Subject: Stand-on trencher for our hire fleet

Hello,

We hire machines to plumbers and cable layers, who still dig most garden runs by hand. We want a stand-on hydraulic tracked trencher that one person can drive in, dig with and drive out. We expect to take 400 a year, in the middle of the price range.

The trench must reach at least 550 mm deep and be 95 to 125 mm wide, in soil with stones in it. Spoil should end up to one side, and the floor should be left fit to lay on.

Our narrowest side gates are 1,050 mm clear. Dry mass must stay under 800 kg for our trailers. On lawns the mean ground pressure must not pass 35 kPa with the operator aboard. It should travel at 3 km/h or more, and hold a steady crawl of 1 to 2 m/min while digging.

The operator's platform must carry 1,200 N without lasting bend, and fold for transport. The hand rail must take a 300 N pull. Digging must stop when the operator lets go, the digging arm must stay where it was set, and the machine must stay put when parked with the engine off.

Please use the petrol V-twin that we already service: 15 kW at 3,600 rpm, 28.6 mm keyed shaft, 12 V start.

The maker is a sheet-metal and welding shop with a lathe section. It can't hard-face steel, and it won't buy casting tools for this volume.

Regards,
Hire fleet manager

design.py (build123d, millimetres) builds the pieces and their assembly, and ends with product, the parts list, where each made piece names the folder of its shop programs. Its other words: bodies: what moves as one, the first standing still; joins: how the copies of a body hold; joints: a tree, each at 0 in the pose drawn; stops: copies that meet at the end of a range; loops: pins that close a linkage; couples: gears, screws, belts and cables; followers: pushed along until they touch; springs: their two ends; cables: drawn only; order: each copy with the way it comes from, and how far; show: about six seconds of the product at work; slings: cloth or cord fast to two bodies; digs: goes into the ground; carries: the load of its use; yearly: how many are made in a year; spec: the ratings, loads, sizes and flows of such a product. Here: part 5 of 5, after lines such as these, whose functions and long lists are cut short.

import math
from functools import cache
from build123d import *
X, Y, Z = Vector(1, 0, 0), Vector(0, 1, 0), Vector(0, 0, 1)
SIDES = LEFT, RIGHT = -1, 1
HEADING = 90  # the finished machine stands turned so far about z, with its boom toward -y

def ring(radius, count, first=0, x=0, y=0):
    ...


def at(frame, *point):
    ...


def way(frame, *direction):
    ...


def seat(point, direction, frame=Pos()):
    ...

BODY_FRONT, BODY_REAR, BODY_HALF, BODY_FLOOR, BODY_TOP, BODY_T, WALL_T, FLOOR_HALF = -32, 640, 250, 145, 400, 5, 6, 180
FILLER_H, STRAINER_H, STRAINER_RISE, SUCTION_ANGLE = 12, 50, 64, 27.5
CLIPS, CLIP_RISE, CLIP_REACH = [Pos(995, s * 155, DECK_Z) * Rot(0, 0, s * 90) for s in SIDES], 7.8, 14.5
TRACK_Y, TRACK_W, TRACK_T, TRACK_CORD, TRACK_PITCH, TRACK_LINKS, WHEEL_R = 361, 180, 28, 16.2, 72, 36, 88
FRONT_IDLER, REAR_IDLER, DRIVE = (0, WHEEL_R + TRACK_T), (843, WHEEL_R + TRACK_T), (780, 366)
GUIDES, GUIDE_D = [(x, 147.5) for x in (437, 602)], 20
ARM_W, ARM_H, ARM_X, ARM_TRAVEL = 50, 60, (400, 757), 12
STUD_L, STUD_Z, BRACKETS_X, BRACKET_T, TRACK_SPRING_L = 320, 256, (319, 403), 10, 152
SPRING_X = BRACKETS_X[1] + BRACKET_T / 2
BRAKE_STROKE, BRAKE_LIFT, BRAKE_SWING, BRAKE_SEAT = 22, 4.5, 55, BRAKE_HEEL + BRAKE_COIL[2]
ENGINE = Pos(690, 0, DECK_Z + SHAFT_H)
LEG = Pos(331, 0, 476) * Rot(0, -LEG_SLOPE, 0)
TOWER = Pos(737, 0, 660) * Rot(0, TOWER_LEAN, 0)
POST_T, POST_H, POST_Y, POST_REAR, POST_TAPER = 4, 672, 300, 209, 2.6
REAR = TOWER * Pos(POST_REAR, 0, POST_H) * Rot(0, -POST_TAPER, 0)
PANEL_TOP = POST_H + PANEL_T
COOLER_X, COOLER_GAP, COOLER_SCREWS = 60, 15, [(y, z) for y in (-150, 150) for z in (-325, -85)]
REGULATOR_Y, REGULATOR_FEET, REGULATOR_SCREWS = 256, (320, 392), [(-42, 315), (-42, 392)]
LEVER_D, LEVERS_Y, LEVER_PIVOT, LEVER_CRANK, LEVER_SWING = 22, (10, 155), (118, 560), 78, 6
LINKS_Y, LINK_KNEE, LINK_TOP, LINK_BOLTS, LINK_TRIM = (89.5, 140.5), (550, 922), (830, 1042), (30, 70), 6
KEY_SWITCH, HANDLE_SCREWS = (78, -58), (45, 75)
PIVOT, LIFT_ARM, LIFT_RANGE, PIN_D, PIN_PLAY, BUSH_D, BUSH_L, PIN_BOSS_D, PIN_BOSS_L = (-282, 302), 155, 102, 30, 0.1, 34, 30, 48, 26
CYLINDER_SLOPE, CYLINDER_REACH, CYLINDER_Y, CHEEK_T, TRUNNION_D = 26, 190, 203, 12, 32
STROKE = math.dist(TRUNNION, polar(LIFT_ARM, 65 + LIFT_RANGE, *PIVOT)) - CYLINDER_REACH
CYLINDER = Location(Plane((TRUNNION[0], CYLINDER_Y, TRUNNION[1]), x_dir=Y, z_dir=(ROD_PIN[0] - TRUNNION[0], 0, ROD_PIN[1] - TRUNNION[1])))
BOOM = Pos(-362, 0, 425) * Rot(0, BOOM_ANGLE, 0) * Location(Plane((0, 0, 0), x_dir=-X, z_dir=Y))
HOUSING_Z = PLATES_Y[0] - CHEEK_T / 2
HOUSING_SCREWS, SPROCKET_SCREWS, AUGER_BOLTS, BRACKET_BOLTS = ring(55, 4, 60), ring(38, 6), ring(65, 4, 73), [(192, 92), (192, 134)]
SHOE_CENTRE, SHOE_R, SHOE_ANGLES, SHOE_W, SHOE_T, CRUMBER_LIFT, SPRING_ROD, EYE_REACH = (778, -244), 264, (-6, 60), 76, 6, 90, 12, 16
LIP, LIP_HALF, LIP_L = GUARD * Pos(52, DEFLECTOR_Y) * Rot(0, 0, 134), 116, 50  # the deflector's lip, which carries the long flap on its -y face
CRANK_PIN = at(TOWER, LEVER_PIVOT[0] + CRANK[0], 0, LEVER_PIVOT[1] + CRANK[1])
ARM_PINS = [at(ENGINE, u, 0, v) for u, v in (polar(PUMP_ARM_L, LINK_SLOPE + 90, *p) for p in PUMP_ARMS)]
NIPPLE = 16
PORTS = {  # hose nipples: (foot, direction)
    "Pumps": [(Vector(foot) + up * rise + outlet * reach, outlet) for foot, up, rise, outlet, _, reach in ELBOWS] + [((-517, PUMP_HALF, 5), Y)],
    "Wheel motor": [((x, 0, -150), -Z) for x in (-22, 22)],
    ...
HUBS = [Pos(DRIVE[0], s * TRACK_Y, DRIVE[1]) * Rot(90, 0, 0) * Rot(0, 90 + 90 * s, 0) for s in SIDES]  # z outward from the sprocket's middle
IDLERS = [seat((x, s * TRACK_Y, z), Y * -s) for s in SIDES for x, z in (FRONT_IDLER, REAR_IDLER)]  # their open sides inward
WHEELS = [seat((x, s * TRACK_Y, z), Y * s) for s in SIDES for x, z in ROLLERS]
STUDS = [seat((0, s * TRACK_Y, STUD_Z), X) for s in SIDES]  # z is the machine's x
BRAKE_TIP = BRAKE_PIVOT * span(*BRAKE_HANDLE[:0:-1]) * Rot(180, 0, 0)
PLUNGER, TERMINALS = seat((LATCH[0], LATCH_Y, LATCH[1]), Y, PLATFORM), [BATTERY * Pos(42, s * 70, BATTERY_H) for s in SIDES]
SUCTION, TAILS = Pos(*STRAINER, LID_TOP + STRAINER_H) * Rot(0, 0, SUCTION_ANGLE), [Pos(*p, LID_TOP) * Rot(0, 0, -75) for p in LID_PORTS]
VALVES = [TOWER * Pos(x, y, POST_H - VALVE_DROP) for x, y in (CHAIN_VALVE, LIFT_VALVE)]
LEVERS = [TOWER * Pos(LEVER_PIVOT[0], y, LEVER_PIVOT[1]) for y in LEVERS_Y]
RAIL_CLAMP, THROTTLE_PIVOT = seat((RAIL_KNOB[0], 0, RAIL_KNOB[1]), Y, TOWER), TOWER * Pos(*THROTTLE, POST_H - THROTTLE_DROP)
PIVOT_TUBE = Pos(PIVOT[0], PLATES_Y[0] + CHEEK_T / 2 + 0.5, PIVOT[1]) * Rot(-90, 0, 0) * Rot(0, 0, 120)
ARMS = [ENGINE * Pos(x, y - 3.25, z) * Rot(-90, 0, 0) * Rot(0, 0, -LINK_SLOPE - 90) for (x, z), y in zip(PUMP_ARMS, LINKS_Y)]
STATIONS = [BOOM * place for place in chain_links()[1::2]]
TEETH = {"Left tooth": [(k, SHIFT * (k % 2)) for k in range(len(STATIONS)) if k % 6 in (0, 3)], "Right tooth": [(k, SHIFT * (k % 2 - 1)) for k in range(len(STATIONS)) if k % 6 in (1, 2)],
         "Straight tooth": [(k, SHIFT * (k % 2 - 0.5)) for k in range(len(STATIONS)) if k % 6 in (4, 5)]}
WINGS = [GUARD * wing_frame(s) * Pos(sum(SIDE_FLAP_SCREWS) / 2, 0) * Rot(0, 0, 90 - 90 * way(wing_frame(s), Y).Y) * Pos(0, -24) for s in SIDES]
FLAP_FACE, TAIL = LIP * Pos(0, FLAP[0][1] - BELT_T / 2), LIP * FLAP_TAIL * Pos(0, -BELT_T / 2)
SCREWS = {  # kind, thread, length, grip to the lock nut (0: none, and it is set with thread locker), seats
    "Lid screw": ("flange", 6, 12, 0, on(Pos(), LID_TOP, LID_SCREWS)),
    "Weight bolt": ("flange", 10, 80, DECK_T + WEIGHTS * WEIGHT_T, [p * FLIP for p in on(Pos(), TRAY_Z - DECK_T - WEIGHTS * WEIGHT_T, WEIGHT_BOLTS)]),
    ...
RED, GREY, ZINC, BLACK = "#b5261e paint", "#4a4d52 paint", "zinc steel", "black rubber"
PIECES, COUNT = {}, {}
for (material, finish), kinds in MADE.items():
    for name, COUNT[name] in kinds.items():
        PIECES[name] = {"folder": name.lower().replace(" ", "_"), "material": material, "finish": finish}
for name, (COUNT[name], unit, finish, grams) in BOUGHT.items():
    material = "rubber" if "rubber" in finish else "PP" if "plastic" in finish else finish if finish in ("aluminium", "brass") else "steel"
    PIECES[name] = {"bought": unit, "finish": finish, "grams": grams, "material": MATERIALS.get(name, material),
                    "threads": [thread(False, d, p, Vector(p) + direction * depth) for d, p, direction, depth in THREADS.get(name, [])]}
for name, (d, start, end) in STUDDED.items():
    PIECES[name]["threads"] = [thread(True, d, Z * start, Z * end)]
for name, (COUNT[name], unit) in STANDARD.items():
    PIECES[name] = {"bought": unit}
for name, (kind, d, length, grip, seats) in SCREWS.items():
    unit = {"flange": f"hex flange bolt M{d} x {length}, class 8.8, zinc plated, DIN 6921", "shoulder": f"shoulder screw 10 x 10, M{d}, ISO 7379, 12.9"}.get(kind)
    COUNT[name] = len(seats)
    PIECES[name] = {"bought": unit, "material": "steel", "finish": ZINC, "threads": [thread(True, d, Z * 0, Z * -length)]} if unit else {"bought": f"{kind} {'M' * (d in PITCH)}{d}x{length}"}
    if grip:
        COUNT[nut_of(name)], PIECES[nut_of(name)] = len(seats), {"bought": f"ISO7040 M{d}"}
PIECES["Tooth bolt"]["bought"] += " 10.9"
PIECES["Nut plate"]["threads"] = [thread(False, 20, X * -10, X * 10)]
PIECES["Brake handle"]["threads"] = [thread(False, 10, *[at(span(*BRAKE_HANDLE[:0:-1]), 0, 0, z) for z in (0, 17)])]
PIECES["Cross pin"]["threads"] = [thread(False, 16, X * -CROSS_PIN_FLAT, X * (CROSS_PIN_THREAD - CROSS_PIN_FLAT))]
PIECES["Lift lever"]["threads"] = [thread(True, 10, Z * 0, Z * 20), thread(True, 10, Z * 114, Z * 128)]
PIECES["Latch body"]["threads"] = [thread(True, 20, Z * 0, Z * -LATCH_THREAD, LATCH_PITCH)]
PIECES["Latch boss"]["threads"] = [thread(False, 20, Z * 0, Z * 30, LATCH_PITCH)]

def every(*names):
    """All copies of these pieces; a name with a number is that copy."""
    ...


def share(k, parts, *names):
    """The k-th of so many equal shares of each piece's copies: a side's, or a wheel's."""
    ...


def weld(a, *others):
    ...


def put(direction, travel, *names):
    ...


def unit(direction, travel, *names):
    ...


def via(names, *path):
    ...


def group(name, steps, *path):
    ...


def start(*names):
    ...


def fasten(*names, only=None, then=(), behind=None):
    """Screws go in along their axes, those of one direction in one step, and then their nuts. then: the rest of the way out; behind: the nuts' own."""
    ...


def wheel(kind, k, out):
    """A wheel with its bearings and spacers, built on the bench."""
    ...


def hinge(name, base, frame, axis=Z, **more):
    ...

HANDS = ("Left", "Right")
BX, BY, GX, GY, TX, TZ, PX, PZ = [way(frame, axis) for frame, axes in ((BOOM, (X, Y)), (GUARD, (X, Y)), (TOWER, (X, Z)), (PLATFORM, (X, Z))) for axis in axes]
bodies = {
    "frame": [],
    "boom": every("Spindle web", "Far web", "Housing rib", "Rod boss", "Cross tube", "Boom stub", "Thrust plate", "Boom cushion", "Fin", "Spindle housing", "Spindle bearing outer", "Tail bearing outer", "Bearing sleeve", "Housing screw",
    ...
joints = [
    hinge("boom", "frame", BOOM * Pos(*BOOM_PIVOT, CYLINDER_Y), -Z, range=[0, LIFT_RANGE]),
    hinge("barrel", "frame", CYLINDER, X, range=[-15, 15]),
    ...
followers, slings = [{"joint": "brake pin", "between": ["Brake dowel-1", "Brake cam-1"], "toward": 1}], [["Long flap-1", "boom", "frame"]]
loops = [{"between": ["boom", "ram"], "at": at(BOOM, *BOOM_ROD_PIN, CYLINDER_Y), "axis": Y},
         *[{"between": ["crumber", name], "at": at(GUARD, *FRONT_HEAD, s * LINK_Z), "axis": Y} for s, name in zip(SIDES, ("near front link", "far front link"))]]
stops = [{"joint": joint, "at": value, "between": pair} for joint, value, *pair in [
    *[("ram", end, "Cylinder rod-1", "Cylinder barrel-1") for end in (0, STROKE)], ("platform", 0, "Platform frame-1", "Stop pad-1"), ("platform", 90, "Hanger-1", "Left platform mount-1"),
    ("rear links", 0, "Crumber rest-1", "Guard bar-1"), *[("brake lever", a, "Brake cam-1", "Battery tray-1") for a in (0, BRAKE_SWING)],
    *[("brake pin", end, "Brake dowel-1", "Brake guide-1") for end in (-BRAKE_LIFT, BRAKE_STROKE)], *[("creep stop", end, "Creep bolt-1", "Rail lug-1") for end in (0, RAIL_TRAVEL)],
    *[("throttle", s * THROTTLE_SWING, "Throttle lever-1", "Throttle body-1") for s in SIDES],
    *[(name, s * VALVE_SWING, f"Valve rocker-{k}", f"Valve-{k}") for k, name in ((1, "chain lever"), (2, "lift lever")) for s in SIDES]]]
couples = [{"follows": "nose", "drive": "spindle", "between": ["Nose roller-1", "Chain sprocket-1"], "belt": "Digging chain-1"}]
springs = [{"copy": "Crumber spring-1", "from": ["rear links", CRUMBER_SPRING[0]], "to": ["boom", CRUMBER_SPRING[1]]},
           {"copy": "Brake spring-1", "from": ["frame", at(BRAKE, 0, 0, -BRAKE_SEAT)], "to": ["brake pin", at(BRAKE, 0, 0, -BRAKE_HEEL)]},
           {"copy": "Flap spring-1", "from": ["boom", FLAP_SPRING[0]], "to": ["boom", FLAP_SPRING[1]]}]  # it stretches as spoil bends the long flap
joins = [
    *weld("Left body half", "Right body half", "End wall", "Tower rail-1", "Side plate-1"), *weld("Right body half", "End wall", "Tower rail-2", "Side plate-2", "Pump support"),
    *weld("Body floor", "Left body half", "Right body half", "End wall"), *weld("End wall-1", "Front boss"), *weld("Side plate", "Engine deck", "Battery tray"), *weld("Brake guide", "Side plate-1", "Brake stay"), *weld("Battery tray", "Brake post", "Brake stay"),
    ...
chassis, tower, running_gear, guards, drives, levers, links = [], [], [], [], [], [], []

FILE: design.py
for k, (s, hand) in enumerate(zip(SIDES, HANDS)):
    n, out, low = k + 1, Y * s, hand.lower()
    track, arm, lever = f"{low} track", f"{low} arm", f"{low} lever"
    bodies |= {track: share(k, 2, "Wheel motor shaft", "Drive hub", "Hub washer", "Hub nut", "Track sprocket", "Lug bolt", "Lug nut"), lever: share(k, 2, "Lever hub", "Lever crank", "Crank screw") + [f"{hand} drive lever-1", f"Pivot washer-{10 + n}"],
               arm: share(k, 2, "Idler arm", "Left fork", "Right fork", "Cross pin", "Tension stud", "Jam nut", "Spring guide", "Stop nut")
               + share(2 * k + 1, 4, "Idler bearing inner", "Idler spacer", "Idler axle", "Idler axle nut"),
               f"{low} link": [f"{hand} link-1", *share(k, 2, "Link eye", "Link strap", "Link end", "Trim bolt", "Trim nut")], f"{low} swashplate": share(k, 2, "Pump arm", "Link screw") + [f"Pivot washer-{n}"]}
    joints += [hinge(track, "frame", Pos(HUBS[k].position), Y), hinge(lever, "frame", LEVERS[k], Y, range=[-LEVER_SWING, LEVER_SWING], holds_by="hand"),
               {"name": arm, "type": "slide", "on": "frame", "moves": arm, "at": Vector(GUIDES[1][0], s * TRACK_Y, 188), "axis": -X, "range": [0, ARM_TRAVEL]},
               hinge(f"{low} link", lever, Pos(CRANK_PIN + Y * (LINKS_Y[k] - 6)), Y, range=[-8, 8]), hinge(f"{low} swashplate", "frame", ARMS[k], range=[-20, 20])]
    loops += [{"between": [f"{low} link", f"{low} swashplate"], "at": ARM_PINS[k] + Y * LINKS_Y[k], "axis": Y}]
    stops += [{"joint": joint, "at": value, "between": pair} for joint, value, *pair in [
        (arm, 0, f"Stop nut-{n}", f"Spring bracket-{2 * n}"), (arm, ARM_TRAVEL, f"Spring guide-{n}", f"Spring bracket-{2 * n}"), *[(lever, a * LEVER_SWING, f"{hand} drive lever-1", "Panel-1") for a in SIDES]]]
    springs += [{"copy": f"Track spring-{n}", "from": ["frame", at(STUDS[k], 0, 0, SPRING_X)], "to": [arm, at(STUDS[k], 0, 0, SPRING_X + TRACK_SPRING_L)]}]
    for kind, places in (("Idler", IDLERS), ("Roller", WHEELS)):
        for i in range(k * len(places) // 2, n * len(places) // 2):
            name = f"{kind.lower()} {i + 1}"
            bodies[name] = share(i, len(places), kind, f"{kind} bearing outer", f"{kind} circlip")
            joints += [hinge(name, arm if kind == "Idler" and i % 2 else "frame", Pos(places[i].position), Y)]
            couples += [{"follows": name, "drive": track, "between": [f"{kind}-{i + 1}", f"Track sprocket-{n}"], "belt": f"Track chain-{n}"}]
    joins += [*weld(f"{hand} outer web", *share(k, 2, "Inner web", "Spring bracket", "Bracket gusset", "Guard mount")), *weld(f"Leg-{n}", f"{hand} gusset", f"{hand} post"),
              *weld(f"{hand} link", *share(k, 2, "Link eye", "Link strap")), *weld(f"Lever hub-{n}", f"{hand} drive lever")]

    chassis += put(out, 90, *share(k, 2, "Outrigger", "Inner web"), f"{hand} outer web", f"Guard mount-{n}") + put(Z, 80, *share(k, 2, "Spring bracket", "Bracket gusset"))
    tower += put(out, 80, f"Leg-{n}") + put(way(LEG, -1, 0, 1), 40, f"Leg cap-{n}")
    for i in range(4 * k, 4 * n):
        running_gear += group(f"roller {i + 1}", wheel("Roller", i, out), Z * -150) + fasten("Roller axle", only=[i])
    for i in range(2 * k, 2 * n):
        running_gear += group(f"guide {i + 1}", start(f"Arm guide-{2 * i + 1}") + put(-out, 30, f"Arm guide-{2 * i + 2}"), Z * 40, X * 320) + fasten("Roller axle", only=[8 + i])
    running_gear += group(f"front idler {n}", wheel("Idler", 2 * k, -out), X * -200) + fasten("Idler axle", only=[2 * k])
    running_gear += group(arm, start(f"Idler arm-{n}") + put(-Y, 40, f"Left fork-{n}") + put(Y, 40, f"Cross pin-{n}", f"Right fork-{n}")
                          + group(f"rear idler {n}", wheel("Idler", 2 * k + 1, -out), X * 200) + fasten("Idler axle", only=[2 * k + 1])
                          + put(-X, 300, f"Tension stud-{n}", *share(k, 2, "Jam nut")[::-1], f"Spring guide-{n}", f"Track spring-{n}"), X * 650)
    running_gear += via([f"Stop nut-{n}"], X * -50, Z * 80)
    guards += group(f"idler guard {n}", start(f"Idler guard-{n}") + put(-out, 20, f"Idler skirt-{n}") + fasten("Skirt screw", only=[2 * k, 2 * k + 1]), out * 40)
    drives += via(share(k, 2, "Wheel motor", "Wheel motor shaft"), out * -168, X * 400) + fasten("Wheel motor bolt", only=range(4 * k, 4 * n))
    drives += put(out, 90, f"Drive hub-{n}") + via([f"Track sprocket-{n}"], out * 14, X * 9 + Z * 12, out * 80) + put(out, 90, *share(k, 2, "Hub washer", "Hub nut"))
    for copy, bolt in zip(share(k, 2, "Lug bolt"), SCREWS["Lug bolt"][-1][4 * k:]):  # from behind the hub, past the motor's nose
        drives += via([copy], out * -51, *[Z * 80] * (bolt.position.X < DRIVE[0] - 25), X * 300)
    drives += unit(out, 25, *share(k, 2, "Lug nut"))
    levers += group(lever, start(f"Lever hub-{n}") + put(TZ, 20, f"{hand} drive lever") + put(-out, 60, f"Lever crank-{n}"), TZ * -220)
    links += group(f"{low} link", start(f"{hand} link") + put(-X, 40, f"Link eye-{n}") + put(X, 40, f"Link strap-{n}") + put(-Y, 20, f"Link end-{n}") + fasten("Trim bolt", only=[2 * k, 2 * k + 1]), Z * 30, X * -900)
fitted = {f"{name}-{n}": k for name, places in TEETH.items() for n, (k, _) in enumerate(places, 1)}
teeth = unit(-Y, 70, *[copy for copy, k in fitted.items() if not k % 2]) + [step for copy, k in fitted.items() if k % 2 for step in put(way(STATIONS[k], Y), 60, copy)] + unit(-Y, 80, "Tooth bolt")
teeth += [step for k, station in enumerate(STATIONS) for step in via(share(k, len(STATIONS), "Tooth nut"), Y * 32, way(station, Y) * 100)]

order = [
    *start("Left body half"), *put(Y, 300, "Port boss-3"), *put(Y, 50, "Right body half"), *put(Z, 30, "Lid boss"), *put(-Z, 30, "Body floor", "Port boss-4"), *put(-X, 40, "End wall-1", "Front boss"), *put(X, 40, "End wall-2"), *put(Z, 130, "Tower rail", "Pump support"),
    *put(-Y, 40, "Side plate-1"), *put(Y, 40, "Side plate-2"), *put(X, 280, "Battery tray"), *put(Z, 230, "Brake post", "Brake stay"), *put(-Y, 300, "Brake guide"), *put(Z, 60, "Engine deck"), *chassis,
    *put(-Z, 30, "Drain plug"), *put(-Y, 30, "Sight gauge"), *put(Z, 120, "Lid gasket"), *group("lid", start("Tank lid") + put(Z, 30, "Filler boss", "Strainer boss") + put(-Z, 30, "Port boss-1", "Port boss-2"), Z * 120), *fasten("Lid screw"), *put(Z, 320, "Strainer", "Filler plug", "Hose tail", "Return elbow"),
    *running_gear,
    *group("tower", start("Left gusset") + tower[:2] + put(-Y, 70, "Left post") + put(Y, 80, "Cross bar", "Right post")
           + group("right leg", start("Right gusset") + tower[2:], Y * -60, X * -800), Z * 300), *fasten("Rail bolt", "Deck bolt"),
    *group("power unit", start("Engine", "Crankshaft", "Muffler") + put(-X, 120, "Coupling", "Bell housing") + fasten("Bell bolt") + put(-X, 30, "Pump stud") + unit(-X, 60, "Pumps", "Pump shaft", "Pump arm")
           + via(["Pump nut"], X * -11, Y * -120) + put(Z, 40, "Cover mount") + fasten("Cover mount screw"), Z * 40, X * 1100), *fasten("Engine bolt", "Support bolt"), *via(["Air cleaner"], Z * 130, X * -500), *fasten("Cleaner screw"),
    *put(-Z, 100, "Weight"), *fasten("Weight bolt", behind=[Z * 70, X * 300]), *put(-Y, 400, "Brake spring", "Brake pin"), *via(["Brake cam"], Z * 55, X * 300), *put(X, 300, "Brake dowel"), *drives,
    *[{"put": share(k, 2, "Track", "Track chain"), "in_place": "wound"} for k in (0, 1)],  # endless, and levered over the rear idler last, with that drawn in
    *guards, *fasten("Idler guard screw"),
    *group("battery", start("Battery") + put(Z, 200, "Battery clamp", "Plus terminal", "Minus terminal"), Z * 8, X * 200), *fasten("Clamp screw", then=[Z * 20, X * 200]),
    *put(X, 40, "Cable clip"), *fasten("Clip bolt", then=[X * 60]),
    *group("brake handle", start("Brake handle") + put(way(BRAKE_TIP, Z), 30, "Knob stud", "Brake knob"), X * 240), *via(["Cam pin"], Z * 38, X * 300),
    *via(["Filter"], Y * 43, TX * 200), *via(["Holding valve"], Y * -60, TX * 200), *fasten("Filter screw", "Holding screw"), *put(-Y, 30, "Manual canister"), *put(-TX, 30, "Regulator plate"),
    *fasten("Bracket screw", only=[0, 1], behind=[Y * -50, TX * 300]), *put(Y, 70, "Regulator", "Fuel tank", "Fuse mount"), *put(TZ, 90, "Fuse box"), *fasten("Tank screw", then=[Y * -40, TX * 200]),
    *fasten("Bracket screw", only=[2, 3], behind=[Y * -50, TX * 300]), *fasten("Canister screw", behind=[Y * 50, TX * 300]), *fasten("Electrics screw"),
    *group("panel", start("Panel") + put(TZ, 60, "Rail foot", "Hand rail") + put(-TZ, 40, "Lever lug") + levers + put(-TZ, 60, "Key switch") + put(TZ, 45, "Switch nut") + put(-Y, 200, "Lever pin") + put(Y, 10, "Lever circlip-1") + put(-Y, 10, "Lever circlip-2")
           + group("rail bracket", start("Rail bracket") + put(TZ, 40, "Rail lug"), TZ * 10, TX * 220) + fasten("Rail bracket screw") + unit(-TZ, 110, "Throttle body", "Throttle lever") + fasten("Throttle screw")
           + group("creep stop", start("Rear rail") + put(Y, 20, "Rail shoe"), TZ * 60) + put(TZ, 40, "Rail spacer", "Knob spacer") + fasten("Creep bolt") + put(Y, 20, "Star knob"), TZ * 260),
    *fasten("Foot screw", behind=[TX * 14, TZ * -40, Y * 70, TX * 300]), *fasten("Panel screw", behind=[Y * -70, TX * 300]),
    *links, *put(Y, 20, "Pivot washer-1", "Pivot washer-2"), *via(every("Pivot washer")[10:], Y * 5, TX * 200), *fasten("Link screw"), *[step for k in (0, 1) for step in fasten("Crank screw", only=[k], then=[Y * 10, TX * 200])],
    *[step for k in (0, 1) for step in via(share(k, 2, "Valve", "Valve rocker"), TZ * -20, TX * 200)], *fasten("Valve screw"), *put(TZ, 60, "Chain lever", "Lift lever"), *put(TZ, 130, "Lever nut", "Ball knob"),
    *fasten("Chain lever screw"), *put(X, 30, "Chain handle"), *fasten("Handle screw"), *put(Z, 150, "Pump cover"), *fasten("Pump cover screw", behind=[Z * -15, Y * -450]),
    *group("front cover", start("Front cover") + put(-X, 40, "Intake tab"), TX * -120),
    *fasten("Front cover screw", only=[0, 1], behind=[Y * 45, TX * 300]), *fasten("Front cover screw", only=[2, 3], behind=[Y * -45, TZ * -140, TX * 300]),

    *group("intake", start("Intake tube") + put(-X, 20, "Intake ear") + put(Z, 40, "Rain hood") + fasten("Hood screw"), Z * 330), *fasten("Intake bolt"),
    *group("grille", start("Rear cover") + put(-TX, 80, "Cooler spacer", "Cooler") + fasten("Cooler screw"), TX * 120),
    *[step for k, drop in enumerate((190, 420)) for step in fasten("Rear cover screw", only=[k, k + 2], behind=[way(REAR, Z) * -drop, TX * 200])],
    *[step for n, hand in enumerate(HANDS, 1) for step in group(f"mount {n}", start(f"{hand} platform mount") + put(Y, 40, *["Latch boss"] * (n - 1)) + put(PX, 40, f"Stop pad-{n}") + put(-PX, 30, f"Pad nut-{n}"), PX * 100)], *fasten("Mount bolt"),
    *unit(Y, 60, "Latch body", "Latch pin"),
    *group("platform", start("Platform frame") + put(PZ, 400, "Tread", "Grip bar") + put(-PX, 40, "Toe plate") + put(PX + PZ, 60, "Hanger") + put(-Y, 30, "Pivot bush-1") + put(Y, 30, "Pivot bush-2"), PX * 150), *fasten("Platform bolt"),
    *group("front frame", start("Frame plate") + put(-X, 60, "Cheek") + put(Y, 140, "Pivot tube", "Lift bush-1") + put(-Y, 40, "Lift bush-2") + put(way(PIVOT_TUBE, X), 20, "Grease nipple") + put(X, 80, "Tail bracket"), X * -80), *put(-X, 30, "Track guard", "Track cover"), *fasten("Frame bolt", "Track cover screw"),
    *put(Z, 30, "Spoil flap", "Spoil flap strip"), *fasten("Spoil flap screw"), *unit(Z, 250, "Cylinder barrel", "Cylinder rod"), *via(["Trunnion pin-1"], Y * -25, X * -200), *put(Y, 40, "Trunnion pin-2"), *fasten("Trunnion screw", then=[X * -200]),
    *group("motor housing", start("Cross tube") + put(Y, 180, "Spindle web") + put(Y, 140, "Rod boss-2", "Housing rib") + group("far web", start("Far web") + put(-Y, 20, "Rod boss-1") + put(Y, 20, "Pin boss"), Y * 60) + put(-Y, 40, "Fin", "Boom stub") + put(BX, 30, "Thrust plate-1")
           + group("spindle", start("Spindle") + put(Y, 110, "Spindle housing") + unit(Y, 110, "Spindle bearing inner", "Spindle bearing outer") + put(Y, 110, "Bearing sleeve")
                   + unit(Y, 40, "Tail bearing inner", "Tail bearing outer") + put(Y, 20, "Spindle circlip"), Y * -200) + fasten("Housing screw", then=[Y * 160])
           + unit(Y, 220, "Chain motor", "Chain motor shaft") + fasten("Motor screw", then=[Y * 160]), X * -320),
    *put(Y, 200, "Lift pin"), *fasten("Pin bolt"),
    *put(-Y, 60, "Chain sprocket", "Auger driver"), *fasten("Sprocket screw"),
    *group("boom", start("Boom side-1") + put(Y, 60, "Nut plate", "Boom bar", "Nose plate-1") + group("boom side", start("Boom side-2") + put(-Y, 20, "Nose plate-2"), Y * 40)
           + put(-BY, 40, "Wear rail-1") + put(BY, 40, "Wear rail-2") + put(-Y, 30, "Boom wing-1", "Lock boss") + put(Y, 30, "Boom wing-2")
           + put(BX, 320, "Tension nut") + fasten("Tension screw") + put(-BX, 320, "Thrust plate-2", "Boom cushion") + group("nose", wheel("Nose roller", 0, Y) + put(-Y, 70, "Nose axle"), BX * 200) + fasten("Nose bolt"), BX * 300),
    {"put": ["Digging chain-1"], "in_place": "threaded"}, *fasten("Lock screw"), *teeth,
    *put(BX, 12, "Auger key"), *group("drive flange", start("Drive flange") + unit(Y, 50, "Auger bolt"), Y * -60), *put(-Y, 60, "Keeper"), *fasten("Keeper screw"),
    *group("auger", start("Auger tube") + put(Y, 30, "Auger flange") + put(-Y, 340, "Auger plug", "Flight", "Auger cap") + fasten("Cap screw"), Y * -100),
    *[step for n, bolt in enumerate(AUGER_BOLTS, 1) for step in via([f"Auger nut-{n}"], Y * -23, way(BOOM, *bolt) * 2)],
    *group("guard", start("Guard bar") + put(Y, 40, "Guard bracket", "Deflector lug-2") + put(-Y, 20, "Deflector lug-1"), BY * 200), *fasten("Guard bolt"),
    *group("deflector", start("Deflector") + put(-GY, 60, "Deflector wings", "Deflector tab") + [step for name, s in (("Cushion sleeve", 1), ("Deflector cushion-1", 1), ("Deflector cushion-2", -1)) for step in via([name], Y * s * 30, GY * -80)]
           + [step for n, wing in enumerate(WINGS, 1) for step in put(way(wing, Z), 20, f"Side flap-{n}", f"Side flap strip-{n}")] + fasten("Side flap screw")
           + put(Y, 320, "Long flap") + put(way(LIP, -Y), 20, "Holder sleeve", "Post sleeve", "Flap holder", *[f"Flap washer-{n}" for n in range(1, 5)], "Flap eye")
           + put(way(LIP, Y), 16, "Flap washer-5") + fasten("Holder screw", "Holder post", "Spring post") + put(way(LIP, -Y), 30, "Flap spring"), GY * 200), *fasten("Cushion bolt"),
    *via(["Tail sleeve"], way(TAIL, -Y) * 10, Y * -300), *put(-Y, 300, "Tail strip"), *fasten("Tail bolt", then=[Y * -300]),
    *group("crumber mount", start("Mount block") + put(-Y, 20, "Crumber mount-1") + put(Y, 70, "Anchor rod", "Crumber eye-2", "Crumber mount-2"), GY * 100), *fasten("Crumber bolt"),
    *group("rear links", start("Link rod") + put(Y, 50, "Crumber eye-1") + put(-Y, 20, "Rear link-1") + put(Y, 20, "Rear link-2"), GY * 100), *put(GY, 200, "Crumber spring"),
    *group("crumber", start("Crumber shoe") + put(GX, 60, "Crumber arm-1") + put(Y, 60, "Crumber rest") + put(Y, 60, "Crumber arm-2") + put(-GX, 40, "Scraper") + fasten("Scraper bolt"), GX * 80 + GY * 80),
    *put(-Y, 20, "Front link-1"), *put(Y, 20, "Front link-2"), *unit(Y, 20, *every("Pivot washer")[2:10:2]), *unit(-Y, 20, *every("Pivot washer")[3:10:2]), *fasten("Crumber screw"),
    *via(every("Pivot nut")[::2], Y * -9, GY * 60), *via(every("Pivot nut")[1::2], Y * 9, GY * 60),
]


def port(frame, name, k):
    foot, direction = PORTS[name][k]
    return seat(Vector(foot) + direction * NIPPLE, direction, frame)


def hose(d, a, b, *through, to="frame", finish=BLACK):
    """A hose or wire from seat a on the frame to seat b."""
    points = [a.position, *map(Vector, through), b.position]
    ways = [way(a, Z), *[(q - p).normalized() for p, q in zip(points, points[2:])], -way(b, Z)]
    return {"d": d, "finish": finish, "through": list(zip(["frame"] * len(through) + ["frame", to], points, ways))}


def up_the_leg(lane):
    """Hoses lie side by side along the right leg."""
    return [at(LEG, x, 222, 62 + 21 * lane) for x in (120, 330, 520)]


def in_tower(*points):
    return [at(TOWER, *p) for p in points]


PUMP, CHAIN_PORT, LIFT_PORT, HOLDING, COOLER, FILTER, RAM, MOTOR = [[port(frame, name, k) for k in range(len(PORTS[name]))] for frame, name in (
    (ENGINE, "Pumps"), (VALVES[0], "Valve"), (VALVES[1], "Valve"), (TOWER, "Holding valve"), (REAR, "Cooler"), (TOWER, "Filter"), (CYLINDER, "Cylinder barrel"), (BOOM * Pos(0, 0, HOUSING_Z + CHEEK_T), "Chain motor"))]
TRACK_PORTS = [port(hub * Pos(0, 0, BODY_HALF - TRACK_Y), "Wheel motor", k) for s, hub in zip(SIDES, HUBS) for k in (0, 1)[::-s]]  # crossed on the right, as the motors face apart
KEY = [seat((KEY_SWITCH[0] + x, KEY_SWITCH[1] + y, PANEL_TOP - 45), -Z, TOWER) for x, y in [*ring(8, 4), (0, 0)]]
PLUS, BRANCH, MINUS = [seat((15, y, 9), X, TERMINALS[k]) for k, y in ((0, -8), (0, 10), (1, 8))]
CLIPPED = [[at(clip, 0, s * y, CLIP_RISE) for y in (-16, 0, 16)] for s, clip in zip(SIDES, CLIPS)]
FUSE, CHARGE = [seat((-30, POST_Y + 16, z), X, TOWER) for z in (342, 360)], [seat((x, REGULATOR_Y + 10, 307), -Z, TOWER) for x in (-52, -37, -22)]
FAN, RED_WIRE = [seat((COOLER_X - 90, -45, z), -X, REAR) for z in (-195, -220)], "red rubber"
STARTER, SOLENOID = [seat((x, -202, 3), -Y, ENGINE) for x in (135, 165)]
EARTH, LOOM = seat((190, 135, -135), X, ENGINE), [seat((262, y, 277), Z, ENGINE) for y in (-30, -10, 10, 30, 0, -70, -50)]
cables = [
    hose(30, seat((40, 0, STRAINER_RISE), X, SUCTION), PUMP[0]),  # suction
    hose(20, PUMP[1], CHAIN_PORT[1], (575, 85, 710), (615, 235, 735), *up_the_leg(4)[2:], *in_tower((40, 232, 330), (60, 240, 490))),  # the gear pump feeds the chain valve, then the lift valve (set to 8 L/min), filter and cooler
    hose(20, CHAIN_PORT[0], LIFT_PORT[1], *in_tower((75, 150, 535), (55, -90, 535))),
    hose(20, LIFT_PORT[0], FILTER[0], *in_tower((45, -195, 480), (85, -145, 405))),
    hose(16, CHAIN_PORT[4], FILTER[4], *in_tower((90, 218, 545), (115, 205, 480), (135, 120, 435), (115, -100, 452), (160, -240, 462))), hose(16, LIFT_PORT[4], FILTER[3], *in_tower((55, -205, 560), (95, -250, 500))),  # each relief valve's way to the tank
    hose(20, FILTER[2], COOLER[0], *in_tower((170, -60, 370), (160, 60, 365))),
    hose(18, COOLER[1], seat((30, 0, 23), X, TAILS[1]), *in_tower((150, 120, 330), (150, -130, 300), (150, -226, 160)), (810, -226, 672), (690, -228, 604), (580, -205, 530), (440, -197, 440), (335, -194, 422), (298, -150, 422)),
    hose(20, FILTER[1], PUMP[7], *in_tower((135, -150, 340), (120, -226, 170)), (790, -230, 690), (660, -230, 636), (442, -211, 644), (385, -170, 648)),  # charge
    hose(14, PUMP[6], TAILS[0] * Pos(0, 0, 50)),  # case drain
    *[hose(16, PUMP[2 + k], TRACK_PORTS[k], *first, (560, y, z), (680, y / 3, 440 - 15 * k)) for k, (y, z, *first) in enumerate([
        (-15, 470, (450, -10, 478)), (12, 470, (450, 18, 478)), (12, 430, (195, -98, 515), (250, -60, 490), (380, 0, 440)), (42, 448, (300, 36, 468))])],
    *[hose(20, CHAIN_PORT[2 + k], MOTOR[k], *in_tower((45, 190 + 30 * k, 540), (20, 208 + 21 * k, 330)), *up_the_leg(k)[::-1], (200, 275 + 25 * k, 470), (-20, 365 + 24 * k, 340),
           (-220, 410 + 24 * k, 275), to="boom") for k in (0, 1)],  # swept ends at the motor
    hose(13, PUMP[8], MOTOR[2], (165, 128, 540), (110, 255, 435), (-20, 360, 370), (-230, 430, 310), to="boom"),  # the chain motor's case drain passes the boom's pivot with its other hoses
    *[hose(13, LIFT_PORT[2 + k], HOLDING[k], *in_tower((55 + 16 * k, -110, 585), (60 + 16 * k, 130, 570), (85 + 16 * k, 185, 470), (75 + 30 * k, 255, 370))) for k in (0, 1)],
    hose(13, HOLDING[2], RAM[0], *in_tower((45, 240, 150)), *up_the_leg(3)[1:2], (440, 195, 560), (372, 200, 610), (352, 200, 752), (268, 200, 748), (232, CYLINDER_Y, 680), to="barrel"),
    hose(13, HOLDING[3], RAM[1], *in_tower((65, 228, 120)), *up_the_leg(2)[1:2], (400, 165, 480), (140, 130, 450), (38, 115, 610), (-102, 190, 642), to="barrel"),
    hose(10, port(TOWER, "Fuel tank", 0), LOOM[3], (1085, 200, 730), (1030, 150, 830), (985, 60, 925)),
    hose(6, seat((0, 0, -38), -Z, THROTTLE_PIVOT), LOOM[5], *in_tower((172, -200, 520), (130, -110, 380))),  # throttle and choke
    hose(10, PLUS, STARTER, (1030, -105, 440), (1035, -145, 465), *CLIPPED[0], (915, -180, 490), (850, -222, 530), finish=RED_WIRE), hose(10, MINUS, EARTH, (1030, 105, 440), (1035, 145, 465), *CLIPPED[1]),
    hose(4, BRANCH, FUSE[0], (1025, -40, 450), (1020, 130, 600), *in_tower((190, 195, 200), (110, 200, 285), (-5, 235, 285), (-10, 290, 296), (-10, 314, 314)), finish=RED_WIRE),
    hose(4, FUSE[1], KEY[0], *in_tower((-4, 322, 330), (-14, 300, 290), (-10, 240, 278), (76, 204, 296), (150, 110, 335), (150, -50, 430), (100, -45, 590)), finish=RED_WIRE),
    hose(4, KEY[1], SOLENOID, *in_tower((105, -55, 595), (185, -135, 470), (195, -165, 300), (175, -222, 80)), finish=RED_WIRE), hose(4, KEY[2], LOOM[0], *in_tower((100, -70, 598), (135, -75, 480), (112, -50, 370))),
    hose(4, KEY[4], LOOM[6], *in_tower((80, -58, 590), (125, -60, 480), (114, -66, 370))),  # the key's earth: at off it shorts the ignition to it, and the engine stops
    hose(4, KEY[3], FAN[0], *in_tower((105, -78, 592), (135, -60, 510)), finish=RED_WIRE), hose(4, FAN[1], LOOM[1], *in_tower((125, -25, 380))),
    # the regulator: twin cable from the stator, earth, and charge
    hose(4, CHARGE[0], LOOM[2], *in_tower((-30, 235, 282), (70, 200, 290), (150, 110, 315))), hose(4, CHARGE[1], LOOM[4], *in_tower((-22, 235, 276), (72, 200, 284), (146, 112, 308))),
    hose(4, CHARGE[2], FUSE[1], *in_tower((-20, 292, 288), (0, 326, 330)), finish=RED_WIRE),
]
CHAIN_TORQUE, RAM_FORCE = 620, 57000  # N m at a peak of 200 bar, and N at the relief valve's 180


def headed(item):
    """Turns all points and directions from the machine's axes to its heading."""
    if isinstance(item, dict):
        return {key: value if key == "pieces" else headed(value) for key, value in item.items()}
    return [headed(value) for value in item] if isinstance(item, (list, tuple)) else item.rotate(Axis.Z, HEADING) if isinstance(item, Vector) else item


product = headed({
    "name": "Stand-on hydraulic tracked trencher", "yearly": 400, "pieces": PIECES, "bodies": bodies, "joins": joins, "joints": joints, "loops": loops, "stops": stops, "couples": couples,
    "followers": followers, "slings": slings, "springs": springs, "cables": cables, "order": order,
    "digs": every("Front link") + bodies["boom"] + bodies["nose"] + bodies["spindle"] + bodies["crumber"] + bodies["rear links"],
    "carries": [{"on": ["Tread-1"], "newtons": 1200}],
    "spec": {"size": [910, None, None], "grams": 695000, "volts": 12,
             "work": [{"drive": "ram", "by": "fluid", "out": "boom", "travel": LIFT_RANGE, "newtons": 3000000, "rated": RAM_FORCE}],
             "loads": [{"joint": "spindle", "newton_metres": CHAIN_TORQUE}, {"joint": "left track", "newton_metres": 500}, {"joint": "right track", "newton_metres": 500},
                       {"in": "Tank lid-1", "bar": 0.2}]},
    "show": [{"move": {"throttle": 25, "creep stop": 61, "chain lever": 8, "lift lever": 8, "spindle": 180, "crank": 720}, "seconds": 0.8},
             {"move": {"ram": STROKE, "spindle": 900, "crank": 2880}, "seconds": 2.4, "steady": True},
             {"move": {"ram": STROKE - 5, "lift lever": 0, "left lever": 1.5, "right lever": 1.5, "left track": 144, "right track": 144, "rear links": CRUMBER_LIFT, "spindle": 1440, "crank": 4320}, "seconds": 1.6, "steady": True},
             {"move": {"ram": 0, "rear links": 0, "creep stop": 0, "throttle": 0, "chain lever": 0, "left lever": 0, "right lever": 0}, "seconds": 1.6},
             {"move": {"brake lever": BRAKE_SWING}, "seconds": 0.6}],
})
